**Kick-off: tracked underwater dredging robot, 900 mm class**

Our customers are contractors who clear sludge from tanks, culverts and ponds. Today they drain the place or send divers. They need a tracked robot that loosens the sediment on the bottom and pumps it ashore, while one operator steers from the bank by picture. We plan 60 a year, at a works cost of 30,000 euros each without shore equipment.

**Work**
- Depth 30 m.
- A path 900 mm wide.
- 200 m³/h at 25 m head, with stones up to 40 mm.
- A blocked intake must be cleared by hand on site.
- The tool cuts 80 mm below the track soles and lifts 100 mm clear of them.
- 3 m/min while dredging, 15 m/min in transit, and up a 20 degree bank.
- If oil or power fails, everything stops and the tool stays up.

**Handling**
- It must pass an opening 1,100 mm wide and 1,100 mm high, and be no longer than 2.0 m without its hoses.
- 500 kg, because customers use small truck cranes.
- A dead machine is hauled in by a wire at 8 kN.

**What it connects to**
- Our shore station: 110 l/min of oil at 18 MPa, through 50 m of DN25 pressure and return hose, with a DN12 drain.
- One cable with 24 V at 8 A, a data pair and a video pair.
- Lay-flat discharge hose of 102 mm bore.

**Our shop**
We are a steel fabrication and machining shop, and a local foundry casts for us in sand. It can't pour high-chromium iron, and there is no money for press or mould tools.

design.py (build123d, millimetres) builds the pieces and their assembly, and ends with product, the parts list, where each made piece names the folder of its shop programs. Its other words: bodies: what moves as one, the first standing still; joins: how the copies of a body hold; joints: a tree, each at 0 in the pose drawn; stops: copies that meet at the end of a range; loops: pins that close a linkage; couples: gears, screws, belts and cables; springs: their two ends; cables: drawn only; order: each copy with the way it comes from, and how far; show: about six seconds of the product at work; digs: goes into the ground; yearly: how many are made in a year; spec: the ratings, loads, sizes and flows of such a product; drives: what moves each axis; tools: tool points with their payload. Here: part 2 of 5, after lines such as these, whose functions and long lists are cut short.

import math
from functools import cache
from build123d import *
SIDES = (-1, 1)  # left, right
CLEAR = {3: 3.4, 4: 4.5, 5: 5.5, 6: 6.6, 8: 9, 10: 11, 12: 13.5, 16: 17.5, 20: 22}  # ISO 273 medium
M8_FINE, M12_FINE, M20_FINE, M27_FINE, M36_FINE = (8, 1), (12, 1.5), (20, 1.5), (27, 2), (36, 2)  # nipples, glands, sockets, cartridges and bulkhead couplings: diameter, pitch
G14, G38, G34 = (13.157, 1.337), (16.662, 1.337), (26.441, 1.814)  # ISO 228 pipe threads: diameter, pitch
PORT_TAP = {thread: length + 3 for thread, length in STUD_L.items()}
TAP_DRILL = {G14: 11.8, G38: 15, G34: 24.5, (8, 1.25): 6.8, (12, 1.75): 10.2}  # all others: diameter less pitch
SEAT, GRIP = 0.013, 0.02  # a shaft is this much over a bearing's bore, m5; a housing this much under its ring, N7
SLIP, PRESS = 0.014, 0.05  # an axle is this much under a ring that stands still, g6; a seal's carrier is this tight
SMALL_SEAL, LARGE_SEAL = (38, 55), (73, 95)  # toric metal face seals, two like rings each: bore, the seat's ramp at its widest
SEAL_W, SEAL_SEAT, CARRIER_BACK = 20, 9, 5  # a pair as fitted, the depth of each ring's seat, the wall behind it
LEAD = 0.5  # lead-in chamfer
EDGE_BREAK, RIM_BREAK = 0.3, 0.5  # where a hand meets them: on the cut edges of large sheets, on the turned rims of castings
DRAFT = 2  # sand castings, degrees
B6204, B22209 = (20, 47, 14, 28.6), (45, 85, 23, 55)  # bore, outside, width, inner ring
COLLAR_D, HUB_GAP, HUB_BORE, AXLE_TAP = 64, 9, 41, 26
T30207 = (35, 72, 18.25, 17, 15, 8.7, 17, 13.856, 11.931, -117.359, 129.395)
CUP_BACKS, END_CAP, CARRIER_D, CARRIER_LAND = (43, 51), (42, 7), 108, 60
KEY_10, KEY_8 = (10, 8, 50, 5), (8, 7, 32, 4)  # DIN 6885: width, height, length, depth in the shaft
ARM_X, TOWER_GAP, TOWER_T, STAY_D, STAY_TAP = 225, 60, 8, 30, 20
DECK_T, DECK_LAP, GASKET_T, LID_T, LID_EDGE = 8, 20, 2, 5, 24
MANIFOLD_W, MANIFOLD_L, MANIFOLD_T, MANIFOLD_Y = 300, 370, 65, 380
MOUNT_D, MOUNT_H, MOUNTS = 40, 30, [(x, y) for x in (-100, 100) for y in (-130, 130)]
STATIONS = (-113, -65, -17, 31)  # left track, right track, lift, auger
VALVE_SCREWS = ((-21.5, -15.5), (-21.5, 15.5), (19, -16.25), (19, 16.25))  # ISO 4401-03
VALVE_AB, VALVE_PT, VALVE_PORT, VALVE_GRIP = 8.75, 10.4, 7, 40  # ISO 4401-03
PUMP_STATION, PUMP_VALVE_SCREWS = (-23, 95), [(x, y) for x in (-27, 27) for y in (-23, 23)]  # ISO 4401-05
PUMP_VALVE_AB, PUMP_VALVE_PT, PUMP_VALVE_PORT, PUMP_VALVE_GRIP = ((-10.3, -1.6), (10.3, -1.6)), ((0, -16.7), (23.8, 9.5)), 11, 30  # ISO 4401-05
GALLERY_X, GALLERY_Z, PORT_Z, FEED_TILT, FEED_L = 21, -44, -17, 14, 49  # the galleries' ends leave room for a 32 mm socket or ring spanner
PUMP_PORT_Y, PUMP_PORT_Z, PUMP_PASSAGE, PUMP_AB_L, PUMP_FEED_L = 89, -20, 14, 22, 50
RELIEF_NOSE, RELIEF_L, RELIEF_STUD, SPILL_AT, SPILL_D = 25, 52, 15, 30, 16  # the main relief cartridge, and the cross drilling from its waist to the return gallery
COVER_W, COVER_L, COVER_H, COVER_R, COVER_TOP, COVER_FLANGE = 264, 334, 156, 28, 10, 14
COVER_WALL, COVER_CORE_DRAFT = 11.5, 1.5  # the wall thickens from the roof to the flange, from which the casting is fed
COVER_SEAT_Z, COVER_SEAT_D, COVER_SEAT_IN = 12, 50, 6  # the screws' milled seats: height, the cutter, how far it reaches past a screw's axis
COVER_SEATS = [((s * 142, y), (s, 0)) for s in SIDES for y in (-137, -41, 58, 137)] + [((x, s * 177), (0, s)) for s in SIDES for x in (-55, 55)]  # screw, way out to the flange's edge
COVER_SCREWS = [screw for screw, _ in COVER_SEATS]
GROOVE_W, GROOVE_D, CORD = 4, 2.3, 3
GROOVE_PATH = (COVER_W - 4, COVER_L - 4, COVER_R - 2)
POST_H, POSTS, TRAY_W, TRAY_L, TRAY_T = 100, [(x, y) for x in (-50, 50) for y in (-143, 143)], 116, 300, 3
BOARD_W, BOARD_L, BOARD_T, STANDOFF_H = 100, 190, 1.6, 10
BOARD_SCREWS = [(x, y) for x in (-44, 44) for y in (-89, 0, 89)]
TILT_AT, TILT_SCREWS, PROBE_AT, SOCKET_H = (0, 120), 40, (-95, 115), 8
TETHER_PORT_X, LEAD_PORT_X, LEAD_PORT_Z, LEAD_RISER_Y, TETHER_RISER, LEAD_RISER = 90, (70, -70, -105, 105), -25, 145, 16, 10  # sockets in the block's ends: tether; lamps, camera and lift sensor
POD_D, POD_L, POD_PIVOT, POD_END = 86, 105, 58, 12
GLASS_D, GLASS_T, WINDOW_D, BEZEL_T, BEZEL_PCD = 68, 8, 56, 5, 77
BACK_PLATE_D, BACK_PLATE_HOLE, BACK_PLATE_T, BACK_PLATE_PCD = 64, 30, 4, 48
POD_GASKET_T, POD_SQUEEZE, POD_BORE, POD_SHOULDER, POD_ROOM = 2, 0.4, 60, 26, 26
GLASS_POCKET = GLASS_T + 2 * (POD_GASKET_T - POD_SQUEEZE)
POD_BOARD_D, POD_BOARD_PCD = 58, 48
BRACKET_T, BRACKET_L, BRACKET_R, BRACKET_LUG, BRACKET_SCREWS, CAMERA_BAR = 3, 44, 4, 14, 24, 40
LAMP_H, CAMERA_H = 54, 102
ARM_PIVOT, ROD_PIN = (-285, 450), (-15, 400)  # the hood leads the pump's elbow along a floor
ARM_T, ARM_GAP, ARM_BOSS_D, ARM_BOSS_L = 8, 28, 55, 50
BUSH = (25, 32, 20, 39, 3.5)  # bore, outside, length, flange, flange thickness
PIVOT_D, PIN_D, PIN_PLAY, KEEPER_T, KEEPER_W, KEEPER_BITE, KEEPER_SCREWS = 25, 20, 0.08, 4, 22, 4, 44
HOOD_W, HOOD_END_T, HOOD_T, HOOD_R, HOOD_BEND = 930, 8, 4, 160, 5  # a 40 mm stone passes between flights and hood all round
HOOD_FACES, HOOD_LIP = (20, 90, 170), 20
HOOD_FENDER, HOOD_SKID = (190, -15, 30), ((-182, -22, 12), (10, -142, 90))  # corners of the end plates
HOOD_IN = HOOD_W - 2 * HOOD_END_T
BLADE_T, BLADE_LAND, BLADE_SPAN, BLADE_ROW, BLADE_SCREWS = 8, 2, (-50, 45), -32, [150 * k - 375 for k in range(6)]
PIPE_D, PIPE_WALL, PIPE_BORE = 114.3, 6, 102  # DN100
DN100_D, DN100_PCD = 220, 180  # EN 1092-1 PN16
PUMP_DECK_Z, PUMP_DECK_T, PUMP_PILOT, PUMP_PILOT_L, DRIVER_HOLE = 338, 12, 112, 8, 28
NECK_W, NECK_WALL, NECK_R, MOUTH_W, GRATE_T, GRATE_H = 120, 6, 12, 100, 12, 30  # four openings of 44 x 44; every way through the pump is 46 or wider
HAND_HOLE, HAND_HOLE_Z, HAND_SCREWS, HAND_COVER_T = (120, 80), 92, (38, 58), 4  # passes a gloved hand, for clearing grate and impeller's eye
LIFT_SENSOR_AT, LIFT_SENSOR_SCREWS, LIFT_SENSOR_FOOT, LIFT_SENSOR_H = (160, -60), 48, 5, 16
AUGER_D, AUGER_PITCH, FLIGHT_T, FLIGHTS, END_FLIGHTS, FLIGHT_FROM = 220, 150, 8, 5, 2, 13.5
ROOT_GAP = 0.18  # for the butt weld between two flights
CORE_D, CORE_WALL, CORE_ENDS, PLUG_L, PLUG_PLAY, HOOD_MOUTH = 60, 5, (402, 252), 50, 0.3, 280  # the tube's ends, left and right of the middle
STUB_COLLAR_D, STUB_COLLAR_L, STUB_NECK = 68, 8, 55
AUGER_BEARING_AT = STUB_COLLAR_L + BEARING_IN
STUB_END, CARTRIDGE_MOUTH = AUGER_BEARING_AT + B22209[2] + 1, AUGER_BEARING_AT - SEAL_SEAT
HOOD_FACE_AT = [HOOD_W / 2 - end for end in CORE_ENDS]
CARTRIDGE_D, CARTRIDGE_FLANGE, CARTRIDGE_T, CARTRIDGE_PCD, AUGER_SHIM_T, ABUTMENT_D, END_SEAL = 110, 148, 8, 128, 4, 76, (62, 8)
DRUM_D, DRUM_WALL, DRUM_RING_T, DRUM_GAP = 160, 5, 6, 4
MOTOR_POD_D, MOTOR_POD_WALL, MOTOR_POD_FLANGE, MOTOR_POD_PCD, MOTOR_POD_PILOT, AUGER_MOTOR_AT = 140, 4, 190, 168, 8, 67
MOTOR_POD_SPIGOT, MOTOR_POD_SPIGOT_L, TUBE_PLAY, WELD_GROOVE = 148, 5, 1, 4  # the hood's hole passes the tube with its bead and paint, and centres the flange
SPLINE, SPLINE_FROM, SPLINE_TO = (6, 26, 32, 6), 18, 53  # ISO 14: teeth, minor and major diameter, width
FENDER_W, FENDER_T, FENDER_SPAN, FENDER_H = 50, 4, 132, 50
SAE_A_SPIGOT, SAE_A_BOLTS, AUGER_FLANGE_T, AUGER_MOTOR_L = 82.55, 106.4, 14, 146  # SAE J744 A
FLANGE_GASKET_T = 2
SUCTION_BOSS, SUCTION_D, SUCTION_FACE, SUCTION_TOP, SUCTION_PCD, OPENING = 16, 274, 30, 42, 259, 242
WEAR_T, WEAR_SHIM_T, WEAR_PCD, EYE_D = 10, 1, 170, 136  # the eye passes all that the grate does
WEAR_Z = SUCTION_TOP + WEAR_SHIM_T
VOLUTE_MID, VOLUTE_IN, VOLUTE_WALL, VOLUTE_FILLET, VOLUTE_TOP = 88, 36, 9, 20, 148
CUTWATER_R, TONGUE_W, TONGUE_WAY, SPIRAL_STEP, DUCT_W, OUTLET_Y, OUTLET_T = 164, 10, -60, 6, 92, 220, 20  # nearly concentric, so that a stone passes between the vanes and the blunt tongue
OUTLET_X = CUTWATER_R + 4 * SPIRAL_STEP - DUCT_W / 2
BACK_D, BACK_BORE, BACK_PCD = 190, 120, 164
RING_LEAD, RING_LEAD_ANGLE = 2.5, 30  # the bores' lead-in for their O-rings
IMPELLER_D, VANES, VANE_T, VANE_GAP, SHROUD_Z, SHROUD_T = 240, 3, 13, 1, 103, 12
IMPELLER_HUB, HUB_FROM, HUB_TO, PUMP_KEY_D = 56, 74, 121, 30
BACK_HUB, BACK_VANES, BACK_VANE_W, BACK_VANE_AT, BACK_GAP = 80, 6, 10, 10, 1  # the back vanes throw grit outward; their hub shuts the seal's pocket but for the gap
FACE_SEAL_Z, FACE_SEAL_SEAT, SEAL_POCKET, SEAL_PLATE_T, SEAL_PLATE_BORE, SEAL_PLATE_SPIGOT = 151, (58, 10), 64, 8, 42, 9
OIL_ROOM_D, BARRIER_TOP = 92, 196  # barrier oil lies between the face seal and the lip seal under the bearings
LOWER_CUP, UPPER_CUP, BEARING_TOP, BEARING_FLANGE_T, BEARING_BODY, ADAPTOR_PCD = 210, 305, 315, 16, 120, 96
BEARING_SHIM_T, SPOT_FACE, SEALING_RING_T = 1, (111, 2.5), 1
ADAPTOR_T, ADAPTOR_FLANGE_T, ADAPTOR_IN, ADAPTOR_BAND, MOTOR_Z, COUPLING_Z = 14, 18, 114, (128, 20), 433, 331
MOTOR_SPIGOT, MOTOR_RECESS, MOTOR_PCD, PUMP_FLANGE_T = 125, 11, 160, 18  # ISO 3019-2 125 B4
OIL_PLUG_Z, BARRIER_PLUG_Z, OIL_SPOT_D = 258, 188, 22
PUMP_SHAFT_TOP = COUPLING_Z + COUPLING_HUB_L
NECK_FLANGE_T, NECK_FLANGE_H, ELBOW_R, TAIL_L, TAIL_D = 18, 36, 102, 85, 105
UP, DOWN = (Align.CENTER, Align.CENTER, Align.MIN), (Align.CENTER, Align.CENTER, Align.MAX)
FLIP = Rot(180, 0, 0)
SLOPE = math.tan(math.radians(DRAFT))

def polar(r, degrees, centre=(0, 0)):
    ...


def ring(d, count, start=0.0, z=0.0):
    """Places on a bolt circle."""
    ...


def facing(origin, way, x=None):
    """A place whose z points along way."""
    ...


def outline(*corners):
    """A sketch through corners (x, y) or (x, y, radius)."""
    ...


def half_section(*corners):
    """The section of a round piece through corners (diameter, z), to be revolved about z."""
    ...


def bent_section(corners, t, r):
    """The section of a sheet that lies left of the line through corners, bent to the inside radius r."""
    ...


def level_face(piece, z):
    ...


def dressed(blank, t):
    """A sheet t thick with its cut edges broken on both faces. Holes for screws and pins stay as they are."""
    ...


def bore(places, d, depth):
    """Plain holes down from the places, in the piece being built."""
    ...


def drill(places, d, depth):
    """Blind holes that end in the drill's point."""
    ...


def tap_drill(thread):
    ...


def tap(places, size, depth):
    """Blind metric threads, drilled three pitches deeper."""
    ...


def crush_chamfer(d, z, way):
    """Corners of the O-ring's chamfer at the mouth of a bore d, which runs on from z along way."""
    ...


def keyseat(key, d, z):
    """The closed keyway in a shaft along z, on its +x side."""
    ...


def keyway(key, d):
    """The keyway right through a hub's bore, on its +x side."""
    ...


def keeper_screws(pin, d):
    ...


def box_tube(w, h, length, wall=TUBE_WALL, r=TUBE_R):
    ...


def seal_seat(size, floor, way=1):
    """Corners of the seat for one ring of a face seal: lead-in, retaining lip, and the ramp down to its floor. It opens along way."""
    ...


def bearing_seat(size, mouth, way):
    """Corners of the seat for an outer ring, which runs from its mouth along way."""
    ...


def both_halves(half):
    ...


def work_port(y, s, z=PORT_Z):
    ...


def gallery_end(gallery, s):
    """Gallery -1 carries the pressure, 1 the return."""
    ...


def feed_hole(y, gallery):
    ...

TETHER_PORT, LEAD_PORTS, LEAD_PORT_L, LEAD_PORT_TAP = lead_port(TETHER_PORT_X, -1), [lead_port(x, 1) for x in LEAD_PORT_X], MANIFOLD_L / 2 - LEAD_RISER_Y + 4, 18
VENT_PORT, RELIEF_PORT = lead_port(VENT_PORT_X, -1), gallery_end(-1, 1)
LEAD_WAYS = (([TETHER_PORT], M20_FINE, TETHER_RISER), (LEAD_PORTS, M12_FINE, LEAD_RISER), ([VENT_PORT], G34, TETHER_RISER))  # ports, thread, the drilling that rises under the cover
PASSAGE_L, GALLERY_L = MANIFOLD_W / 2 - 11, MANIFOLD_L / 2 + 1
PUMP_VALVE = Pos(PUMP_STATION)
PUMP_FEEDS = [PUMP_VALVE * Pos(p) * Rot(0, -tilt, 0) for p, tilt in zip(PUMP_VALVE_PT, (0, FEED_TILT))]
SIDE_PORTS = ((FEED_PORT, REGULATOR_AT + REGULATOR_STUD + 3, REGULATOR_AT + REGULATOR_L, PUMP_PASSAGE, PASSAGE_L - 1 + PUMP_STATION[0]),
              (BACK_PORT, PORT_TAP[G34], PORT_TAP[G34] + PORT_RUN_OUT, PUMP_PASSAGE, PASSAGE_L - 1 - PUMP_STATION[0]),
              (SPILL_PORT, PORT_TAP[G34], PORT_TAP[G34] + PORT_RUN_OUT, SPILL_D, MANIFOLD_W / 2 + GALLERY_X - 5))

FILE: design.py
def make_valve_block():
    with BuildPart() as block:
        Box(MANIFOLD_W, MANIFOLD_L, MANIFOLD_T, align=DOWN)
        w, l, r = GROOVE_PATH
        with BuildSketch():
            RectangleRounded(w + GROOVE_W, l + GROOVE_W, r + GROOVE_W / 2)
            RectangleRounded(w - GROOVE_W, l - GROOVE_W, r - GROOVE_W / 2, mode=Mode.SUBTRACT)
        extrude(amount=-GROOVE_D, mode=Mode.SUBTRACT)
        ends = [gallery_end(g, s) for g in SIDES for s in SIDES]
        bore(ends, TAP_DRILL[G34], GALLERY_L)
        bore([gallery_end(-1, -1), *[gallery_end(1, s) for s in SIDES]], G34[0], PORT_TAP[G34])
        bore([RELIEF_PORT], RELIEF_NOSE, RELIEF_L + 2)  # reamed
        bore([RELIEF_PORT], M27_FINE[0], RELIEF_STUD + 3)
        ports = [work_port(y, s) for y in STATIONS for s in SIDES]
        drill(ports, TAP_DRILL[G38], PASSAGE_L)
        bore(ports, G38[0], PORT_TAP[G38])
        drill([Pos(s * VALVE_AB, y) for y in STATIONS for s in SIDES], VALVE_PORT, -PORT_Z)
        drill([feed_hole(y, g) * Pos(0, 0, 1) for y in STATIONS for g in SIDES], VALVE_PORT, FEED_L + 1)
        tap([Pos(x, y + dy) for y in STATIONS for x, dy in VALVE_SCREWS], 5, 12)
        for port, tapped, drilled, passage, depth in SIDE_PORTS:
            drill([port], TAP_DRILL[G34], drilled)
            drill([port], passage, depth)
            bore([port], G34[0], tapped)
        drill([PUMP_VALVE * Pos(p) for p in PUMP_VALVE_AB], PUMP_VALVE_PORT, PUMP_AB_L)
        drill([feed * Pos(0, 0, 2) for feed in PUMP_FEEDS], PUMP_VALVE_PORT, PUMP_FEED_L + 2)
        tap([Pos(p) for p in (*COVER_SCREWS, *POSTS, PROBE_AT)] + [PUMP_VALVE * Pos(p) for p in PUMP_VALVE_SCREWS], 6, 15)
        tap([Pos(x, y, -MANIFOLD_T) * FLIP for x, y in MOUNTS], 8, 15)
        for places, thread, riser in LEAD_WAYS:
            drill(places, tap_drill(thread), LEAD_PORT_L)
            bore(places, thread[0], LEAD_PORT_TAP)
            drill([Pos(p.position.X, math.copysign(LEAD_RISER_Y, p.position.Y)) for p in places], riser, -LEAD_PORT_Z)
    return block.part


def cover_casting():
    with BuildPart() as cover:
        with BuildSketch():
            RectangleRounded(COVER_W, COVER_L, COVER_R)
        extrude(amount=COVER_H, taper=DRAFT)
        fillet(cover.faces().sort_by(Axis.Z)[-1].edges(), 14)
        with BuildSketch():
            RectangleRounded(MANIFOLD_W, MANIFOLD_L, COVER_R)
        extrude(amount=COVER_FLANGE, taper=DRAFT)
        with BuildSketch():
            RectangleRounded(COVER_W - 2 * COVER_WALL, COVER_L - 2 * COVER_WALL, COVER_R - COVER_WALL)
        extrude(amount=COVER_H - COVER_TOP, taper=COVER_CORE_DRAFT, mode=Mode.SUBTRACT)
        fillet(level_face(cover, COVER_H - COVER_TOP).edges(), 6)
        fillet(level_face(cover, COVER_FLANGE).inner_wires()[0].edges(), 3)
    return cover.part


def cover_seat_centre(screw, out):
    return Vector(screw) + Vector(out) * (COVER_SEAT_D / 2 - COVER_SEAT_IN)


def make_valve_cover():
    with BuildPart() as cover:
        add(cover_casting())
        bore([Pos(cover_seat_centre(*seat)) * Pos(0, 0, COVER_FLANGE) for seat in COVER_SEATS], COVER_SEAT_D, COVER_FLANGE - COVER_SEAT_Z)
        bore([Pos(x, y, COVER_SEAT_Z) for x, y in COVER_SCREWS], CLEAR[6], COVER_SEAT_Z)
    return cover.part


TILT_HOLES = [(TILT_AT[0] + s * TILT_SCREWS / 2, TILT_AT[1]) for s in SIDES]


def make_board_tray():
    with BuildPart() as tray:
        with BuildSketch():
            RectangleRounded(TRAY_W, TRAY_L, 8)
            with Locations((0, -40), (0, 40)):
                RectangleRounded(60, 60, 8, mode=Mode.SUBTRACT)
        extrude(amount=TRAY_T)
        bore([Pos(x, y, TRAY_T) for x, y in POSTS], CLEAR[6], TRAY_T)
        bore([Pos(x, y, TRAY_T) for x, y in (*BOARD_SCREWS, *TILT_HOLES)], 3, TRAY_T)  # tapped M3
    return tray.part


def make_control_board():
    with BuildPart() as board:
        Box(BOARD_W, BOARD_L, BOARD_T, align=UP)
        bore([Pos(x, y, BOARD_T) for x, y in BOARD_SCREWS], 3.2, BOARD_T)
    return board.part


# ---------------------------------------------------------------- Lamps and camera

POD_SIDES = [facing((s * POD_D / 2, 0, -POD_PIVOT), (s, 0, 0), (0, 0, 1)) for s in SIDES]


def make_pod_body():
    with BuildPart() as body:
        revolve(half_section((12, -POD_L), (POD_D - 6, -POD_L), (POD_D, 3 - POD_L), (POD_D, -LEAD), (POD_D - 1, 0), (GLASS_D + 2, 0), (GLASS_D + 1, -LEAD), (GLASS_D + 1, -GLASS_POCKET),
                             (POD_BORE, -GLASS_POCKET), (POD_BORE, -POD_SHOULDER), (POD_ROOM, -POD_SHOULDER), (POD_ROOM, POD_END - POD_L), (12, POD_END - POD_L)), Axis.Z)  # tapped M12 x 1.5 behind
        tap(ring(BEZEL_PCD, 6), 4, 9)
        tap(ring(POD_BOARD_PCD, 2, 90, -POD_SHOULDER), 3, 7)
        tap(POD_SIDES, 6, 15)
    return body.part


def make_lamp_body():
    with BuildPart() as body:
        add(make_pod_body())
        tap([p * FLIP for p in ring(BACK_PLATE_PCD, 6, 0, -POD_L)], 4, 10)
    return body.part


def make_lamp_back_plate():  # a bright ring round the gland
    with BuildPart() as plate:
        Cylinder(BACK_PLATE_D / 2, BACK_PLATE_T, align=UP)
        bore([Pos(0, 0, BACK_PLATE_T)], BACK_PLATE_HOLE, BACK_PLATE_T)
        bore(ring(BACK_PLATE_PCD, 6, 0, BACK_PLATE_T), CLEAR[4], BACK_PLATE_T)
    return plate.part


def make_bezel():
    with BuildPart() as bezel:
        Cylinder(POD_D / 2 + 2, BEZEL_T, align=UP)
        bore([Pos(0, 0, BEZEL_T)], WINDOW_D, BEZEL_T)
        bore(ring(BEZEL_PCD, 6, 0, BEZEL_T), CLEAR[4], BEZEL_T)
    return bezel.part


def make_window_gasket():
    with BuildPart() as gasket:
        Cylinder(GLASS_D / 2, POD_GASKET_T, align=UP)
        bore([Pos(0, 0, POD_GASKET_T)], POD_BORE, POD_GASKET_T)
    return gasket.part


def make_led_board():
    with BuildPart() as board:
        Cylinder(POD_BOARD_D / 2, BOARD_T, align=UP)
        bore(ring(POD_BOARD_PCD, 2, 90, BOARD_T), 3.2, BOARD_T)
    return board.part


def pod_bracket(high, side):
    x, top = POD_D / 2 + BRACKET_T, high + BRACKET_LUG
    with BuildPart() as bracket:
        extrude(Plane.XZ * bent_section(((-x, top), (-x, 0), (x, 0), (x, top)), BRACKET_T, BRACKET_R), BRACKET_L / 2, both=True)
        with BuildSketch(Plane.YZ):
            add(side)
            with Locations((0, high)):
                Circle(CLEAR[6] / 2, mode=Mode.SUBTRACT)
        extrude(amount=POD_D, both=True, mode=Mode.INTERSECT)
        bore([Pos(0, s * BRACKET_SCREWS / 2, BRACKET_T) for s in SIDES], CLEAR[6], BRACKET_T)
    return bracket.part


def make_lamp_bracket():
    half, top = BRACKET_L / 2, LAMP_H + BRACKET_LUG
    return pod_bracket(LAMP_H, outline((-half, 0), (half, 0), (half, 24), (13, top, 11), (-13, top, 11), (-half, 24)))


def make_camera_bracket():  # flat bar
    return pod_bracket(CAMERA_H, Rectangle(CAMERA_BAR, CAMERA_H + BRACKET_LUG, align=(Align.CENTER, Align.MIN)))


# ---------------------------------------------------------------- Hood, arms and auger: under water

def hood_corners(r):
    return [polar(r / math.cos(math.radians(b - a) / 2), (a + b) / 2) for a, b in zip(HOOD_FACES, HOOD_FACES[1:])]


def blade_place(x, r):
    """On the hood's last face: its z points out of the hood, its y toward the cutting edge."""
    return Pos(x, 0, 0) * Rot(HOOD_FACES[-1] - 90, 0, 0) * Pos(0, 0, r) * Rot(0, 0, 180)


def hood_shell_blank():
    first, last = HOOD_FACES[0], HOOD_FACES[-1]
    corners = [polar(HOOD_LIP, first - 90, polar(HOOD_R, first)), *hood_corners(HOOD_R), polar(HOOD_LIP, last + 90, polar(HOOD_R, last))]
    with BuildPart() as shell:
        extrude(Plane.YZ * bent_section(corners, HOOD_T, HOOD_BEND), HOOD_IN / 2, both=True)
        with BuildSketch(Plane.XY.offset(HOOD_R)):
            RectangleRounded(MOUTH_W, MOUTH_W, 5)
        extrude(amount=-HOOD_T, mode=Mode.SUBTRACT)
        bore(ring(DN100_PCD, 8, 22.5, HOOD_R), DRIVER_HOLE, HOOD_T)  # the pump's screws and their driver pass here
        bore([blade_place(x, HOOD_R) * Pos(0, BLADE_ROW) for x in BLADE_SCREWS], CLEAR[10], HOOD_T)
    return shell.part


def make_hood_shell():
    return dressed(hood_shell_blank(), HOOD_T)


def hood_end(hole, pcd, screws):
    with BuildPart() as end:
        with BuildSketch():
            add(outline(HOOD_FENDER, *[(*c, 15) for c in hood_corners(HOOD_R + 8)], *HOOD_SKID))
            Circle(hole / 2 + 0.2, mode=Mode.SUBTRACT)
        extrude(amount=HOOD_END_T)
        bore(ring(pcd, screws, 0, HOOD_END_T), 8, HOOD_END_T)  # tapped M8
    return end.part


def hood_end_blank():
    return hood_end(CARTRIDGE_D, CARTRIDGE_PCD, 4)


def make_hood_end():
    return dressed(hood_end_blank(), HOOD_END_T)


def hood_drive_end_blank():
    return hood_end(MOTOR_POD_SPIGOT, MOTOR_POD_PCD, 6)


def make_hood_drive_end():
    return dressed(hood_drive_end_blank(), HOOD_END_T)


def make_scraper_blade():
    with BuildPart() as blade:
        with Locations((0, sum(BLADE_SPAN) / 2)):
            Box(HOOD_IN - 14, BLADE_SPAN[1] - BLADE_SPAN[0], BLADE_T, align=UP)
        edge = blade.edges().filter_by(Axis.X).group_by(Axis.Y)[-1].sort_by(Axis.Z)[0]
        chamfer(edge, BLADE_T - BLADE_LAND)  # cutting edge
        bore([Pos(x, BLADE_ROW, BLADE_T) for x in BLADE_SCREWS], CLEAR[10], BLADE_T)
    return blade.part


GRATE_LOW, GRATE_IN, GRATE_OUT = HOOD_R - HOOD_T, MOUTH_W / 2 - 0.2, NECK_W / 2 - NECK_WALL - 0.2
GRATE_END = [(GRATE_IN, GRATE_LOW), (GRATE_IN, HOOD_R), (GRATE_OUT, HOOD_R), (GRATE_OUT, GRATE_LOW + GRATE_H)]


def make_grate_bar():  # flush with the hood's roof, so that no stone wedges on it
    with BuildPart() as bar:
        extrude(outline(*GRATE_END, *[(-y, z) for y, z in GRATE_END[::-1]]), GRATE_T, dir=(0, 0, 1))
    return bar.part


def make_grate_rib():  # two cross the bar, and keep out flat stones
    with BuildPart() as rib:
        extrude(outline(*GRATE_END, (GRATE_T / 2, GRATE_LOW + GRATE_H), (GRATE_T / 2, GRATE_LOW)), GRATE_T, dir=(0, 0, 1))
    return rib.part


def pipe(d, wall, length):
    with BuildPart() as tube:
        Cylinder(d / 2, length, align=UP)
        bore([Pos(0, 0, length)], d - 2 * wall, length)
    return tube.part


HAND_PLACE = facing((0, NECK_W / 2, HAND_HOLE_Z), (0, 1, 0), (-1, 0, 0))
HAND_HOLES = [Pos(s * HAND_SCREWS[0], t * HAND_SCREWS[1]) for s in SIDES for t in SIDES]


def make_suction_neck():
    with BuildPart() as neck:
        add(box_tube(NECK_W, NECK_W, PUMP_DECK_Z - HOOD_R, NECK_WALL, NECK_R))
        with BuildSketch(Plane((0, NECK_W / 2, HAND_HOLE_Z), x_dir=(0, 0, 1), z_dir=(0, 1, 0))):
            SlotOverall(*HAND_HOLE)
        extrude(amount=-NECK_WALL, mode=Mode.SUBTRACT)
        bore([HAND_PLACE * p for p in HAND_HOLES], 8, NECK_WALL)  # tapped M8
    return neck.part


def hand_plate(t):
    with BuildPart() as plate:
        with BuildSketch():
            RectangleRounded(*[2 * c + 20 for c in HAND_SCREWS], 10)
        extrude(amount=t)
        bore([p * Pos(0, 0, t) for p in HAND_HOLES], CLEAR[8], t)
    return plate.part


def make_neck_cover():
    return hand_plate(HAND_COVER_T)


def make_neck_gasket():  # whole, so that it also lines the cover
    return hand_plate(GASKET_T)


LIFT_SENSOR_HOLES = [Pos(LIFT_SENSOR_AT) * Pos(s * LIFT_SENSOR_SCREWS / 2, 0, PUMP_DECK_T) for s in SIDES]


def pump_deck_blank():
    x, y = ARM_X - ARM_GAP / 2 - ARM_T, DN100_D / 2 + 4
    with BuildPart() as deck:
        extrude(outline((-x, -y + 30), (-y, -y, 40), (y, -y, 40), (x, -y + 30), (x, 55), (60, y, 60), (-60, y, 60), (-x, 55)), PUMP_DECK_T)
        bore([Pos(0, 0, PUMP_DECK_T)], PUMP_PILOT + 0.6, PUMP_DECK_T)
        bore(LIFT_SENSOR_HOLES, 5, PUMP_DECK_T)  # tapped M5
        bore(ring(DN100_PCD, 8, 22.5, PUMP_DECK_T), CLEAR[16], PUMP_DECK_T)
    return deck.part


def make_pump_deck():
    return dressed(pump_deck_blank(), PUMP_DECK_T)


def arm_plate_blank():
    crown = hood_corners(HOOD_R)[-1]
    heel = polar(45, HOOD_FACES[-1] + 90, crown)
    with BuildPart() as arm:
        with BuildSketch():
            add(outline((55, HOOD_R), (70, PUMP_DECK_Z + PUMP_DECK_T + 5, 20), (10, ROD_PIN[1] + 12), (*polar(115, 142, ARM_PIVOT), 42), heel, (*crown, HOOD_BEND + HOOD_T)))
            with Locations(ROD_PIN):
                Circle(30)
            with Locations(ARM_PIVOT):
                Circle(ARM_BOSS_D / 2 + 0.2, mode=Mode.SUBTRACT)
            add(outline((20, HOOD_R + 25, 25), (28, 325, 25), (-240, 405, 20), (-125, HOOD_R + 25, 25)), mode=Mode.SUBTRACT)
        extrude(amount=ARM_T, dir=(0, 0, 1))
        bore([Pos(*ROD_PIN, ARM_T)], PIN_D, ARM_T)  # reamed
        bore([Pos(*p, ARM_T) for p in keeper_screws(ROD_PIN, PIN_D)], 8, ARM_T)  # tapped M8
    return arm.part


def make_arm_plate():
    return dressed(arm_plate_blank(), ARM_T)


def make_arm_boss():  # both are welded in on one mandrel
    end = ARM_BOSS_L / 2
    with BuildPart() as boss:
        revolve(both_halves([(ARM_BOSS_D, end - 1), (ARM_BOSS_D - 2, end), (BUSH[1] + 2 * LEAD, end), (BUSH[1], end - LEAD)]), Axis.Z)
    return boss.part


PIN_HEAD, KEEPER_SLOT = 12, (-0.2, KEEPER_T + 0.2)  # the head stands out beside the keeper
GREASE_HOLE, NIPPLE_TAP = 3, 8  # from a nipple in the head to the middle of the bush


def keeper_pin(d, grip):
    """z = 0 is the face of the plate that carries the keeper."""
    with BuildPart() as pin:
        with Locations((0, 0, PIN_HEAD)):
            Cylinder((d - PIN_PLAY) / 2, PIN_HEAD + grip + 1, align=DOWN)
        chamfer(pin.edges().filter_by(GeomType.CIRCLE), 1)
        with Locations((0, KEEPER_BITE - d / 2, KEEPER_SLOT[0])):
            Box(d, d, KEEPER_SLOT[1] - KEEPER_SLOT[0], align=(Align.CENTER, Align.MAX, Align.MIN), mode=Mode.SUBTRACT)
        drill([Pos(0, 0, PIN_HEAD)], tap_drill(M8_FINE), PIN_HEAD + grip / 2 + 2)
        bore([Pos(0, 0, PIN_HEAD)], M8_FINE[0], NIPPLE_TAP)
        bore([facing((d / 2, 0, -grip / 2), (1, 0, 0))], GREASE_HOLE, d / 2)
    return pin.part


def make_pivot_pin():
    return keeper_pin(PIVOT_D, TOWER_GAP + 2 * TOWER_T)


def make_base_pin():
    return keeper_pin(PIN_D, TOWER_GAP + 2 * TOWER_T)


def make_rod_pin():
    return keeper_pin(PIN_D, ARM_GAP + 2 * ARM_T)


def make_keeper():
    with BuildPart() as keeper:
        with BuildSketch():
            RectangleRounded(KEEPER_SCREWS + KEEPER_W, KEEPER_W - 0.2, 4)
        extrude(amount=KEEPER_T)
        bore([Pos(s * KEEPER_SCREWS / 2, 0, KEEPER_T) for s in SIDES], CLEAR[8], KEEPER_T)
    return keeper.part


EYE_W, SPACER_D, SPACER_WALL = 25, 28, 3.5


def make_eye_spacer():
    return pipe(SPACER_D, SPACER_WALL, (TOWER_GAP - EYE_W - 1) / 2)


def make_auger_tube():
    return pipe(CORE_D, CORE_WALL, sum(CORE_ENDS))


def spline_section(play=0.0):
    teeth, minor, major, wide = SPLINE
    with BuildSketch() as section:
        Circle(minor / 2 - play)
        with PolarLocations(0, teeth):
            Rectangle(major / 2 - play, wide - play, align=(Align.MIN, Align.CENTER))
    return section.sketch


def make_idle_stub():
    plug, land, d, seat = CORE_D - 2 * CORE_WALL - PLUG_PLAY, CARRIER_LAND + PRESS, B22209[0] + SEAT, STUB_COLLAR_L + CARRIER_BACK
    with BuildPart() as stub:
        revolve(half_section((0, -PLUG_L), (plug - 2, -PLUG_L), (plug, 1 - PLUG_L), (plug, 0), (STUB_COLLAR_D, 0), (STUB_COLLAR_D, STUB_COLLAR_L), (land, STUB_COLLAR_L), (land, seat + 1), (STUB_NECK, seat + 8),
                             (STUB_NECK, AUGER_BEARING_AT), (d, AUGER_BEARING_AT), (d, STUB_END - 1.5), (d - 2, STUB_END), (0, STUB_END)), Axis.Z)
    return stub.part


def drive_stub_blank():
    with BuildPart() as stub:
        add(make_idle_stub())
        revolve(half_section((0, STUB_END), (SPLINE[2] + 2, STUB_END), (SPLINE[2] + 2, SPLINE_TO), (SPLINE[1], SPLINE_TO - 2), (SPLINE[1], SPLINE_FROM), (SPLINE[2] + 4, SPLINE_FROM),
                             (SPLINE[2] + 4, -PLUG_L), (0, -PLUG_L)), Axis.Z, mode=Mode.SUBTRACT)
    return stub.part


def make_drive_stub():  # the tube behind it is the oil store of its bearing, seal and spline
    with BuildPart() as stub:
        add(drive_stub_blank())
        extrude(spline_section(), STUB_END, mode=Mode.SUBTRACT)
    return stub.part


def make_drum_ring():
    with BuildPart() as disc:
        add(pipe(DRUM_D, (DRUM_D - STUB_COLLAR_D) / 2 - 0.2, DRUM_RING_T))
        bore(ring((DRUM_D + CARRIER_D) / 2, 6, 0, DRUM_RING_T), DRUM_GAP, DRUM_RING_T)  # the pump's suction flushes the drum through these
    return disc.part


def make_auger_drum():
    return pipe(DRUM_D, DRUM_WALL, HOOD_FACE_AT[1] - HOOD_END_T - DRUM_GAP - DRUM_RING_T)


def helicoid(inner, outer, start, sweep, hand):
    """The middle face of a flight, over sweep degrees from start."""
    rims = [Edge.make_helix(AUGER_PITCH, AUGER_PITCH * sweep / 360, r, lefthand=hand < 0) for r in (inner, outer)]
    return Pos(0, 0, AUGER_PITCH * start / 360) * Rot(0, 0, hand * start) * Face.make_surface_from_curves(*rims)


def flight(core, hand):
    with BuildPart() as blade:
        thicken(helicoid(core / 2 - 4, AUGER_D / 2 + 4, -10, 200, 1), FLIGHT_T / 2, both=True)
        with BuildSketch():  # trimmed square, seen along the axis
            Circle(AUGER_D / 2)
            Circle(core / 2 + 0.05, mode=Mode.SUBTRACT)
            with Locations((0, ROOT_GAP / 2)):
                Rectangle(2 * AUGER_D, AUGER_D, align=(Align.CENTER, Align.MIN), mode=Mode.INTERSECT)
        extrude(amount=AUGER_PITCH, both=True, mode=Mode.INTERSECT)
        if hand < 0:
            mirror(about=Plane.XZ, mode=Mode.REPLACE)
    return blade.part


def make_right_flight():
    return flight(CORE_D, 1)


def make_left_flight():
    return flight(CORE_D, -1)


def make_end_flight():
    return flight(DRUM_D, -1)


PADDLE_T, PADDLE_ROOT, PADDLE_WAYS = 12, 84, (120, 240)


def make_sweep_paddle():  # sweeps the mouth's whole width
    with BuildPart() as paddle:
        extrude(outline((CORE_D / 2, -PADDLE_ROOT / 2), (AUGER_D / 2, -MOUTH_W / 2, 5), (AUGER_D / 2, MOUTH_W / 2, 5), (CORE_D / 2, PADDLE_ROOT / 2)), PADDLE_T)
    return paddle.part


AUGER_SEATS = [*seal_seat(LARGE_SEAL, AUGER_BEARING_AT, -1), *bearing_seat(B22209, AUGER_BEARING_AT, 1), (ABUTMENT_D, AUGER_BEARING_AT + B22209[2])]
CARTRIDGE_AT = HOOD_FACE_AT[0] + AUGER_SHIM_T
END_SEAL_AT = CARTRIDGE_AT + CARTRIDGE_T - END_SEAL[1] - 1


def make_bearing_cartridge():  # filled with oil before the end seal goes in
    top, cap = CARTRIDGE_AT + CARTRIDGE_T, END_SEAL[0]
    with BuildPart() as cartridge:
        revolve(half_section(*AUGER_SEATS, (ABUTMENT_D, STUB_END + 3), (cap - 6, STUB_END + 3), (cap - 6, END_SEAL_AT), (cap, END_SEAL_AT), (cap, top - LEAD), (cap + 2 * LEAD, top),
                             (CARTRIDGE_FLANGE - 1, top), (CARTRIDGE_FLANGE, top - LEAD), (CARTRIDGE_FLANGE, CARTRIDGE_AT + LEAD), (CARTRIDGE_FLANGE - 1, CARTRIDGE_AT),
                             (CARTRIDGE_D, CARTRIDGE_AT), (CARTRIDGE_D, CARTRIDGE_MOUTH + 1), (CARTRIDGE_D - 2, CARTRIDGE_MOUTH)), Axis.Z)
        bore(ring(CARTRIDGE_PCD, 4, 0, top), CLEAR[8], CARTRIDGE_T)
    return cartridge.part


def make_cartridge_shim():  # its thickness is picked to suit the welded hood, so that the bearings aren't pinched
    with BuildPart() as shim:
        add(pipe(CARTRIDGE_FLANGE, (CARTRIDGE_FLANGE - CARTRIDGE_D - 1) / 2, AUGER_SHIM_T))
        bore(ring(CARTRIDGE_PCD, 4, 0, AUGER_SHIM_T), CLEAR[8], AUGER_SHIM_T)
    return shim.part


MOTOR_TUBE_AT = AUGER_MOTOR_AT - MOTOR_POD_PILOT


def make_motor_nose():  # the bearing's seat and the motor's are bored in one piece, so the spline runs true
    pilot = MOTOR_POD_D - 2 * MOTOR_POD_WALL - TUBE_PLAY
    with BuildPart() as nose:
        revolve(half_section(*AUGER_SEATS, (ABUTMENT_D, AUGER_MOTOR_AT - 7), (SAE_A_SPIGOT + 0.05, AUGER_MOTOR_AT - 7), *crush_chamfer(SAE_A_SPIGOT + 0.05, AUGER_MOTOR_AT, -1)[::-1],
                             (pilot - 2, AUGER_MOTOR_AT), (pilot, AUGER_MOTOR_AT - 1), (pilot, MOTOR_TUBE_AT), (pilot + 3, MOTOR_TUBE_AT), (MOTOR_POD_D, MOTOR_TUBE_AT - WELD_GROOVE),  # bevelled for a flush weld
                             (MOTOR_POD_D, MOTOR_TUBE_AT - 10), (CARTRIDGE_D + 18, AUGER_BEARING_AT), (CARTRIDGE_D, CARTRIDGE_MOUTH)), Axis.Z)
        tap(ring(SAE_A_BOLTS, 2, 90, AUGER_MOTOR_AT), 12, 19)
    return nose.part


def make_motor_tube():  # cold-drawn, EN 10305-1: 0.7 on its diameter at most
    return pipe(MOTOR_POD_D, MOTOR_POD_WALL, HOOD_FACE_AT[1] + CARTRIDGE_T / 2 - MOTOR_TUBE_AT)


def make_motor_flange():  # the tube stops on a shoulder, which is bevelled for the weld
    hole, spigot, end, rim, t = MOTOR_POD_D + TUBE_PLAY, MOTOR_POD_SPIGOT, -MOTOR_POD_SPIGOT_L, MOTOR_POD_FLANGE, CARTRIDGE_T
    with BuildPart() as flange:
        revolve(half_section((hole + 2 * LEAD, end), (spigot - 2, end), (spigot, end + 1), (spigot, 0), (rim - 2 * LEAD, 0), (rim, LEAD), (rim, t - LEAD), (rim - 2 * LEAD, t),
                             (hole + 2, t), (hole - WELD_GROOVE, t / 2 + 1), (hole - WELD_GROOVE, t / 2), (hole, t / 2), (hole, end + LEAD)), Axis.Z)
        bore(ring(MOTOR_POD_PCD, 6, 30, CARTRIDGE_T), CLEAR[8], CARTRIDGE_T)
    return flange.part


def make_hose_fender():  # keeps walls off the auger motor's hose ends
    half = [(MOTOR_POD_FLANGE / 2, 0), (FENDER_SPAN / 2 - FENDER_T, 0), (FENDER_SPAN / 2 - FENDER_T, FENDER_H - FENDER_T)]
    with BuildPart() as fender:
        extrude(Plane.YZ * bent_section([(-y, z) for y, z in half] + half[::-1], FENDER_T, HOOD_BEND), FENDER_W / 2, both=True)
        bore(ring(MOTOR_POD_PCD, 2, 90, FENDER_T), CLEAR[8], FENDER_T)
    return fender.part


# ---------------------------------------------------------------- Slurry pump

def make_flange_gasket():
    with BuildPart() as gasket:
        Cylinder(DN100_D / 2, FLANGE_GASKET_T, align=UP)
        bore([Pos(0, 0, FLANGE_GASKET_T)], PUMP_PILOT + 1, FLANGE_GASKET_T)
        bore(ring(DN100_PCD, 8, 22.5, FLANGE_GASKET_T), CLEAR[16], FLANGE_GASKET_T)
    return gasket.part

def ring_groove(d, z):
    """Corners of the groove for a 3 mm O-ring in a spigot that enters a bore d, rising along z."""
    return [(d - 0.1, z - GROOVE_W / 2), (d - 2 * GROOVE_D, z - GROOVE_W / 2), (d - 2 * GROOVE_D, z + GROOVE_W / 2), (d - 0.1, z + GROOVE_W / 2)]


SUCTION_RING_Z, SEAL_RING_Z = SUCTION_FACE + 6, VOLUTE_TOP - 8


def make_suction_cover():
    with BuildPart() as cover:
        revolve(half_section((PIPE_BORE + 2, -PUMP_PILOT_L), (PUMP_PILOT - 3, -PUMP_PILOT_L), (PUMP_PILOT, 1.5 - PUMP_PILOT_L), (PUMP_PILOT, 0),
                             (DN100_D - 2, 0), (DN100_D, 1), (DN100_D, SUCTION_BOSS), (SUCTION_D - 2, SUCTION_BOSS), (SUCTION_D, SUCTION_BOSS + 1), (SUCTION_D, SUCTION_FACE),
                             (OPENING - 0.1, SUCTION_FACE), *ring_groove(OPENING, SUCTION_RING_Z), (OPENING - 0.1, SUCTION_TOP - 1), (OPENING - 2.1, SUCTION_TOP), (EYE_D, SUCTION_TOP),
                             (PIPE_BORE, SUCTION_TOP - (EYE_D - PIPE_BORE) / 2), (PIPE_BORE, 1 - PUMP_PILOT_L)), Axis.Z)
        tap([p * FLIP for p in ring(DN100_PCD, 8, 22.5)], 16, 25)
        bore(ring(SUCTION_PCD, 12, 15, SUCTION_FACE), CLEAR[8], SUCTION_FACE - SUCTION_BOSS)
        tap(ring(WEAR_PCD, 4, 0, SUCTION_TOP), 8, 17)
    return cover.part


SINK_D, WEAR_HOLES = 18, ring(WEAR_PCD, 4, 0, WEAR_T)  # for ISO 10642 M8 heads


def make_wear_plate():
    with BuildPart() as plate:
        Cylinder(OPENING / 2 - 0.6, WEAR_T, align=UP)
        bore([Pos(0, 0, WEAR_T)], EYE_D, WEAR_T)
        with Locations(*WEAR_HOLES):
            CounterSinkHole(CLEAR[8] / 2, SINK_D / 2, counter_sink_angle=90)
    return plate.part


def make_wear_shim():  # more are laid under the wear plate as the vanes wear, to keep their gap
    with BuildPart() as shim:
        Cylinder(OPENING / 2 - 2, WEAR_SHIM_T, align=UP)
        bore([Pos(0, 0, WEAR_SHIM_T)], EYE_D, WEAR_SHIM_T)
        bore(ring(WEAR_PCD, 4, 0, WEAR_SHIM_T), CLEAR[8], WEAR_SHIM_T)
    return shim.part


def tongue_tip(wall):
    """What is taken off the wedge between scroll and duct, grown by wall. It leaves a blunt nose."""
    a, x = SPIRAL_STEP / 2, OUTLET_X - DUCT_W / 2 - TONGUE_W / 2
    nose = polar(-wall, TONGUE_WAY, (x, a + math.sqrt((CUTWATER_R + a + TONGUE_W / 2) ** 2 - (x + a) ** 2)))
    return outline((*nose, TONGUE_W), polar(45, TONGUE_WAY - 105, nose), polar(90, TONGUE_WAY, nose), polar(45, TONGUE_WAY + 105, nose))


def scroll_body(wall, end):
    """The volute's water way, grown by wall: four quarter turns that widen to the outlet duct."""
    a, half, corner = SPIRAL_STEP / 2, VOLUTE_IN + wall, VOLUTE_FILLET + wall
    flank = lambda x, s=1: [(x - s * SLOPE * half, VOLUTE_MID - s * half, corner), (x, VOLUTE_MID), (x - s * SLOPE * half, VOLUTE_MID + s * half, corner)]
    with BuildPart() as body:
        with Locations((0, 0, VOLUTE_MID)):
            Box(SPIRAL_STEP, SPIRAL_STEP, 2 * half)
        for k, centre in enumerate(((-a, a), (-a, -a), (a, -a), (a, a))):
            section = outline((0, VOLUTE_MID - half), *flank(CUTWATER_R + a + k * SPIRAL_STEP + wall), (0, VOLUTE_MID + half))
            revolve(Pos(centre) * Rot(0, 0, 90 * k) * (Plane.XZ * section), Axis((*centre, 0), (0, 0, 1)), 90)
        duct = outline(*flank(OUTLET_X + DUCT_W / 2 + wall), *flank(OUTLET_X - DUCT_W / 2 - wall, -1))
        extrude(Plane.XZ.offset(-a) * duct, end - a, dir=(0, 1, 0))
        extrude(Plane.XY.offset(VOLUTE_MID) * tongue_tip(1.2 * wall), half, both=True, taper=DRAFT)
    return body.part


OUTLET = facing((OUTLET_X, OUTLET_Y, VOLUTE_MID), (0, 1, 0), (-1, 0, 0))

LUG_W, LUG_T, LUG_WAYS = 30, 16, (105, 145, 215, 250, 290, 322)  # the volute is screwed to its fixture by these
LUGS = [polar(CUTWATER_R + VOLUTE_WALL + SPIRAL_STEP * a / 90 + LUG_W / 2, a) for a in LUG_WAYS]


def volute_outside(stock=0.0):
    """The volute as a solid lump, with stock on the three faces that are machined."""
    r, back = DN100_D / 2, OUTLET_Y - OUTLET_T
    with BuildPart() as lump:
        add(scroll_body(VOLUTE_WALL, back + 6))
        revolve(half_section((0, SUCTION_FACE - stock), (SUCTION_D - 2 * SLOPE * stock, SUCTION_FACE - stock), (SUCTION_D + 2 * SLOPE * 50, SUCTION_FACE + 50), (0, SUCTION_FACE + 50)), Axis.Z)
        fillet(lump.edges(Select.NEW), 3)
        revolve(half_section((0, VOLUTE_TOP + stock), (BACK_D - 2 * SLOPE * stock, VOLUTE_TOP + stock), (BACK_D + 2 * SLOPE * 30, VOLUTE_TOP - 30), (0, VOLUTE_TOP - 30)), Axis.Z)
        fillet(lump.edges(Select.NEW), 5)
        with BuildPart(mode=Mode.PRIVATE) as flange:  # its back is drafted from the parting
            wedge = outline((back, VOLUTE_MID + r), (back - SLOPE * r, VOLUTE_MID), (back, VOLUTE_MID - r), (OUTLET_Y + stock, VOLUTE_MID - r),
                            *[(OUTLET_Y + stock + SLOPE * r / 2, VOLUTE_MID)] * bool(stock), (OUTLET_Y + stock, VOLUTE_MID + r))
            extrude(Plane.YZ * wedge, 400, both=True)
            with Locations(OUTLET):
                Cylinder(r, 100, mode=Mode.INTERSECT)
        add(flange.part)
        fillet(lump.edges(Select.NEW), 4)
        with BuildSketch(Plane.XY.offset(VOLUTE_MID)):
            for lug, a in zip(LUGS, LUG_WAYS):
                SlotCenterPoint(polar(-LUG_W / 2, a, lug), lug, LUG_W)
        extrude(amount=LUG_T / 2, both=True, taper=DRAFT)
    return lump.part


def make_volute():
    with BuildPart() as volute:
        add(volute_outside())
        add(scroll_body(0, OUTLET_Y + 20), mode=Mode.SUBTRACT)
        bore([Pos(0, 0, VOLUTE_MID)], OPENING, VOLUTE_MID)
        bore([Pos(0, 0, VOLUTE_TOP)], BACK_BORE, VOLUTE_TOP - VOLUTE_MID)
        for d, z, inward in ((OPENING, SUCTION_FACE, 1), (BACK_BORE, VOLUTE_TOP, -1)):
            revolve(half_section((0, z), (d + 2 * RING_LEAD * math.tan(math.radians(RING_LEAD_ANGLE)), z), (d, z + inward * RING_LEAD), (0, z + inward * RING_LEAD)), Axis.Z, mode=Mode.SUBTRACT)
        tap([p * FLIP for p in ring(SUCTION_PCD, 12, 15, SUCTION_FACE)], 8, 13)
        tap(ring(BACK_PCD, 6, 0, VOLUTE_TOP), 10, 13)
        bore([OUTLET * p for p in ring(DN100_PCD, 8, 22.5)], 16, OUTLET_T + 5)  # tapped M16
        bore([Pos(*lug, VOLUTE_MID + LUG_T / 2) for lug in LUGS], CLEAR[8], LUG_T)
    return volute.part


def impeller_casting(stock=0.0):
    """Semi-open, with vanes swept back against the turn. stock: what is left for the lathe."""
    low, back, r = WEAR_Z + WEAR_T + VANE_GAP - stock, SHROUD_Z + SHROUD_T, IMPELLER_D / 2 + stock
    with BuildPart() as impeller:
        with BuildSketch(Plane.XY.offset(SHROUD_Z + 1)):
            with BuildLine(mode=Mode.PRIVATE):
                camber = ThreePointArc(polar(52, 0), polar(84, -55), polar(116, -105))
            with PolarLocations(0, VANES):
                SlotArc(camber, VANE_T + 2)
        extrude(amount=low - SHROUD_Z - 1, taper=DRAFT)
        revolve(half_section((0, HUB_FROM - stock), (IMPELLER_HUB - 4, HUB_FROM - stock), (IMPELLER_HUB, SHROUD_Z, 10), (4 * r, SHROUD_Z), (4 * r, back), (BACK_HUB + 4, back),
                             (BACK_HUB, HUB_TO), *[(BACK_HUB - stock, HUB_TO + stock)] * bool(stock), (0, HUB_TO + stock)), Axis.Z)
        with BuildSketch(Plane.XY.offset(back)):
            with PolarLocations((IMPELLER_D + IMPELLER_HUB) / 4 - 2, BACK_VANES, BACK_VANE_AT):
                SlotOverall((IMPELLER_D - IMPELLER_HUB) / 2 - 4, BACK_VANE_W)
        extrude(amount=HUB_TO + stock - back, taper=2 * DRAFT)
        front, rear = ([f for f in impeller.faces().filter_by(Plane.XY) if abs(f.center().Z - z) < 0.01][0] for z in (SHROUD_Z, back))
        fillet([e for root in front.inner_wires() if len(root.edges()) > 1 for e in root.edges()], 4)
        fillet(rear.inner_wires().edges(), 2.5)
        flare = SLOPE * (back - low) * bool(stock) / 2
        revolve(half_section((0, low), (2 * r, low), (2 * (r + flare), back), (2 * (r + flare), HUB_TO + stock), (0, HUB_TO + stock)), Axis.Z, mode=Mode.INTERSECT)
    return impeller.part


def make_impeller():
    with BuildPart() as impeller:
        add(impeller_casting())
        bore([Pos(0, 0, HUB_TO)], PUMP_KEY_D, HUB_TO - HUB_FROM)
        keyway(KEY_8, PUMP_KEY_D)
    return impeller.part


IMPELLER_WASHER_T = 6


def make_impeller_washer():
    return pipe(44, (44 - CLEAR[12]) / 2, IMPELLER_WASHER_T)


BEARING_FOOT = VOLUTE_TOP + SEAL_PLATE_T
SEAL_PLATE_NOSE, SEAL_PLATE_TOP = HUB_TO + BACK_GAP, BEARING_FOOT + SEAL_PLATE_SPIGOT


def make_seal_plate():  # its nose comes down to the impeller's back and houses the face seal
    (seat, deep), spigot, nose, foot, top = FACE_SEAL_SEAT, OIL_ROOM_D - 0.1, SEAL_PLATE_NOSE, BEARING_FOOT, SEAL_PLATE_TOP
    with BuildPart() as plate:
        revolve(half_section((SEAL_POCKET + 4, nose), (BACK_BORE - 3, nose), (BACK_BORE - 0.1, nose + 2), *ring_groove(BACK_BORE, SEAL_RING_Z), (BACK_BORE - 0.1, VOLUTE_TOP), (BACK_D - 1, VOLUTE_TOP),
                             (BACK_D, VOLUTE_TOP + LEAD), (BACK_D, foot - LEAD), (BACK_D - 1, foot), (spigot, foot), (spigot, top - LEAD), (spigot - 1, top), (SEAL_PLATE_BORE, top),
                             (SEAL_PLATE_BORE, FACE_SEAL_Z + deep), (seat, FACE_SEAL_Z + deep), (seat, FACE_SEAL_Z + 1), (SEAL_POCKET, FACE_SEAL_Z - 4)), Axis.Z)
        bore(ring(BACK_PCD, 6, 0, foot), CLEAR[10], SEAL_PLATE_T)
    return plate.part


PUMP_SEAL = (35, 52, 7)
LIP_SEAL_TOP = BARRIER_TOP + PUMP_SEAL[2] + 1
# On their spot faces: the bearings' oil; the barrier oil's filler, and its drain, at which a weeping seal shows
OIL_PLUGS = [facing((0, s * BEARING_BODY / 2, z), (0, s, 0), (1, 0, 0)) for s, z in ((1, OIL_PLUG_Z), (1, BARRIER_PLUG_Z), (-1, BARRIER_PLUG_Z))]
OIL_ROOM = ((T30207[1] - GRIP, LOWER_CUP + 20), (OIL_ROOM_D, LOWER_CUP + 35), (OIL_ROOM_D, UPPER_CUP - 35), (T30207[1] - GRIP, UPPER_CUP - 20))


def bearing_housing_outside(stock=0.0):
    flange, low, top = BEARING_FOOT + BEARING_FLANGE_T, BEARING_FOOT - stock, BEARING_TOP + stock
    with BuildPart() as lump:
        revolve(half_section((0, low), (BACK_D + 2.5 * stock, low), (BACK_D + 2 * stock, flange), (BEARING_BODY + 2 * SLOPE * (BEARING_TOP - flange), flange, 4),
                             (BEARING_BODY - 2 * SLOPE * stock, top), (0, top)), Axis.Z)
    return lump.part


def make_bearing_housing():  # held by the turned rim of its flange, both cups' seats and the adaptor's register are bored in one pass
    seat, lip = T30207[1] - GRIP, PUMP_SEAL[1]
    with BuildPart() as housing:
        add(bearing_housing_outside())
        chamfer([level_face(housing, z).outer_wire().edge() for z in (BEARING_FOOT, BEARING_FOOT + BEARING_FLANGE_T, BEARING_TOP)], RIM_BREAK)
        revolve(half_section((0, BEARING_FOOT), *crush_chamfer(OIL_ROOM_D, BEARING_FOOT, 1), (OIL_ROOM_D, BARRIER_TOP), (lip + 2 * LEAD, BARRIER_TOP), (lip, BARRIER_TOP + 1), (lip, LIP_SEAL_TOP),
                             (lip - 6, LIP_SEAL_TOP), (lip - 6, LOWER_CUP - 3), (seat - 9, LOWER_CUP - 3), (seat - 9, LOWER_CUP), (seat, LOWER_CUP), *OIL_ROOM,
                             *crush_chamfer(seat, BEARING_TOP, -1)[::-1], (0, BEARING_TOP)), Axis.Z, mode=Mode.SUBTRACT)
        bore(ring(BACK_PCD, 6, 0, BEARING_FOOT + BEARING_FLANGE_T), CLEAR[10], BEARING_FLANGE_T)
        tap(ring(ADAPTOR_PCD, 4, 45, BEARING_TOP), 8, 15)
        bore([plug * FLIP for plug in OIL_PLUGS], OIL_SPOT_D, 6)  # ISO 1179 spot faces
        bore(OIL_PLUGS, G14[0], 20)  # tapped G 1/4
    return housing.part


def make_bearing_shim():  # its thickness is picked to set the taper bearings
    return pipe(T30207[1] - 0.4, 4.5, BEARING_SHIM_T)


ADAPTOR_OUT, ADAPTOR_FOOT = ADAPTOR_IN + 18, UPPER_CUP + BEARING_SHIM_T


def adaptor_bell(stock=0.0):
    """The drafted wall and the motor's flange, as cast."""
    floor, neck, top = BEARING_TOP + ADAPTOR_T + SPOT_FACE[1], MOTOR_Z - ADAPTOR_FLANGE_T, MOTOR_Z + stock
    with BuildPart() as bell:
        revolve(half_section((0, BEARING_TOP), (ADAPTOR_OUT, BEARING_TOP), (ADAPTOR_OUT + 2 * SLOPE * (neck - BEARING_TOP), neck, 4), (BACK_D - 2 * SLOPE * ADAPTOR_FLANGE_T, neck, 2), (BACK_D + 2 * SLOPE * stock, top),
                             (ADAPTOR_IN + 2 * SLOPE * (top - floor), top), (ADAPTOR_IN, floor, 2), (0, floor)), Axis.Z)
    return bell.part


def make_motor_adaptor():  # a band is turned with the spigot, and holds the piece while the motor's recess is bored
    band, band_to = ADAPTOR_BAND[0], BEARING_TOP + ADAPTOR_BAND[1]
    cup, floor, recess = T30207[1] - 0.06, BEARING_TOP + ADAPTOR_T, MOTOR_Z - MOTOR_RECESS
    with BuildPart() as adaptor:
        add(adaptor_bell())
        revolve(half_section((0, ADAPTOR_FOOT), (cup - 1, ADAPTOR_FOOT), (cup, ADAPTOR_FOOT + LEAD), (cup, BEARING_TOP), (0, BEARING_TOP)), Axis.Z)  # holds the upper cup down
        revolve(half_section((band, BEARING_TOP), (BACK_D, BEARING_TOP), (BACK_D, band_to + 5), (band + 10, band_to + 5), (band, band_to)), Axis.Z, mode=Mode.SUBTRACT)
        chamfer([level_face(adaptor, z).outer_wire().edge() for z in (BEARING_TOP, MOTOR_Z)], RIM_BREAK)
        revolve(half_section((0, UPPER_CUP), (cup - 9, UPPER_CUP), (cup - 9, UPPER_CUP + 6), (PUMP_SEAL[1], UPPER_CUP + 6), (PUMP_SEAL[1], floor), (SPOT_FACE[0], floor), (SPOT_FACE[0], recess),
                             (MOTOR_SPIGOT, recess), *crush_chamfer(MOTOR_SPIGOT, MOTOR_Z, -1)[::-1], (0, MOTOR_Z)), Axis.Z, mode=Mode.SUBTRACT)
        bore(ring(ADAPTOR_PCD, 4, 45, floor), CLEAR[8], ADAPTOR_T)
        bore(ring(MOTOR_PCD, 4, 45, MOTOR_Z), 12, ADAPTOR_FLANGE_T)  # tapped M12
    return adaptor.part


PUMP_SHAFT_FROM = HUB_FROM + 2
PUMP_KEYS = ((HUB_FROM + HUB_TO) / 2, (COUPLING_Z + PUMP_SHAFT_TOP) / 2)


def make_pump_shaft():  # phosphated steel, like in metal to its keys and hubs; washer, impeller and the seal's bellows cover its wet end
    end, d, low, high = PUMP_KEY_D - 0.02, T30207[0] + SEAT, LOWER_CUP + T30207[2], UPPER_CUP - T30207[2]
    with BuildPart() as shaft:
        revolve(half_section((0, PUMP_SHAFT_FROM), (end - 2, PUMP_SHAFT_FROM), (end, PUMP_SHAFT_FROM + 1), (end, HUB_TO), (d - 1, HUB_TO), (d, HUB_TO + 1.5), (d, low), (43, low), (43, high), (d, high),
                             (d, COUPLING_Z - 1.5), (d - 1, COUPLING_Z), (end, COUPLING_Z), (end, PUMP_SHAFT_TOP - 1), (end - 2, PUMP_SHAFT_TOP), (0, PUMP_SHAFT_TOP)), Axis.Z)
        for z in PUMP_KEYS:
            keyseat(KEY_8, PUMP_KEY_D, z)
        tap([Pos(0, 0, PUMP_SHAFT_FROM) * FLIP], 12, AXLE_TAP)
    return shaft.part


TAIL_GROOVES, TAIL_GROOVE_W, TAIL_ROOT, TAIL_COLLAR = (32, 48, 64), 6, TAIL_D - 3, 15


def make_hose_tail():
    hole = TAIL_D - 10
    grooves = [c for z in TAIL_GROOVES for c in ((TAIL_D, z), (TAIL_ROOT, z), (TAIL_ROOT, z + TAIL_GROOVE_W), (TAIL_D, z + TAIL_GROOVE_W))]
    with BuildPart() as tail:
        revolve(half_section((PIPE_BORE, 0), (PIPE_D, 0), (PIPE_D, TAIL_COLLAR), (TAIL_D, TAIL_COLLAR), *grooves, (TAIL_D, TAIL_L - 6), (TAIL_D - 4, TAIL_L), (hole, TAIL_L), (hole, 12)), Axis.Z)
    return tail.part


# ---------------------------------------------------------------- Bought parts

HEX = {3: (5.5, 2), 6: (10, 4), 8: (13, 5.3), 10: (16, 6.4), 12: (18, 7.5), 16: (24, 10), 20: (30, 12.5)}  # ISO 4017: across flats, head
SOCKET = {3: (5.5, 2.5), 4: (7, 3), 5: (8.5, 4), 6: (10, 5), 8: (13, 6), 10: (16, 8), 12: (18, 10), 16: (24, 14)}  # ISO 4762: head, key
LOCK_NUT = {6: (5.2, 7), 8: (6.8, 9.2), 10: (8.4, 11.4), 20: (18, 24)}  # ISO 7040: hexagon, in all
WELD_NUT_H = 6.5  # DIN 929 M8; drawn without its pips and collar
EYE_SHANK, EYE_RING = 27, 30.5


def hexagon(flats, z, high, mode=Mode.ADD):
    with BuildSketch(Plane.XY.offset(z)) as section:
        RegularPolygon(flats / 2, 6, major_radius=False)
    extrude(section.sketch, high, mode=mode)


def shank(d, length):
    revolve(half_section((0, 0), (d, 0), (d, 0.6 - length), (d - 1.2, -length), (0, -length)), Axis.Z)


@cache
def make_hex_bolt(d, length):
    with BuildPart() as bolt:
        shank(d, length)
        hexagon(HEX[d][0], 0, HEX[d][1])
    return bolt.part


@cache
def make_cap_screw(d, length):
    head, key = SOCKET[d]
    with BuildPart() as screw:
        shank(d, length)
        revolve(half_section((0, 0), (head, 0), (head, 0.9 * d), (head - 0.18 * d, d), (0, d)), Axis.Z)
        hexagon(key, 0.45 * d, d, Mode.SUBTRACT)
    return screw.part


@cache
def make_sunk_screw():  # ISO 10642 M8 x 25
    with BuildPart() as screw:
        revolve(half_section((0, 0), (17.9, 0), (8, -4.96), (8, -24.2), (6.4, -25), (0, -25)), Axis.Z)
        hexagon(5, -3.5, 4, Mode.SUBTRACT)
    return screw.part


@cache
def make_button_screw():  # ISO 7380 M6 x 12
    with BuildPart() as screw:
        shank(6, 12)
        revolve(half_section((0, 0), (10.5, 0), (10.5, 0.5), (8.6, 2.1), (5, 3.3), (0, 3.3)), Axis.Z)
        hexagon(4, 1.3, 3, Mode.SUBTRACT)
    return screw.part


@cache
def make_set_screw(length):  # ISO 4026 M6
    with BuildPart() as screw:
        shank(6, length)
        hexagon(3, -3, 3, Mode.SUBTRACT)
    return screw.part


@cache
def make_lock_nut(d):
    flats, (high, whole) = HEX[d][0], LOCK_NUT[d]
    with BuildPart() as nut:
        hexagon(flats, 0, high)
        Cylinder(0.46 * flats, whole, align=UP)
        bore([Pos(0, 0, whole)], d, whole)
    return nut.part
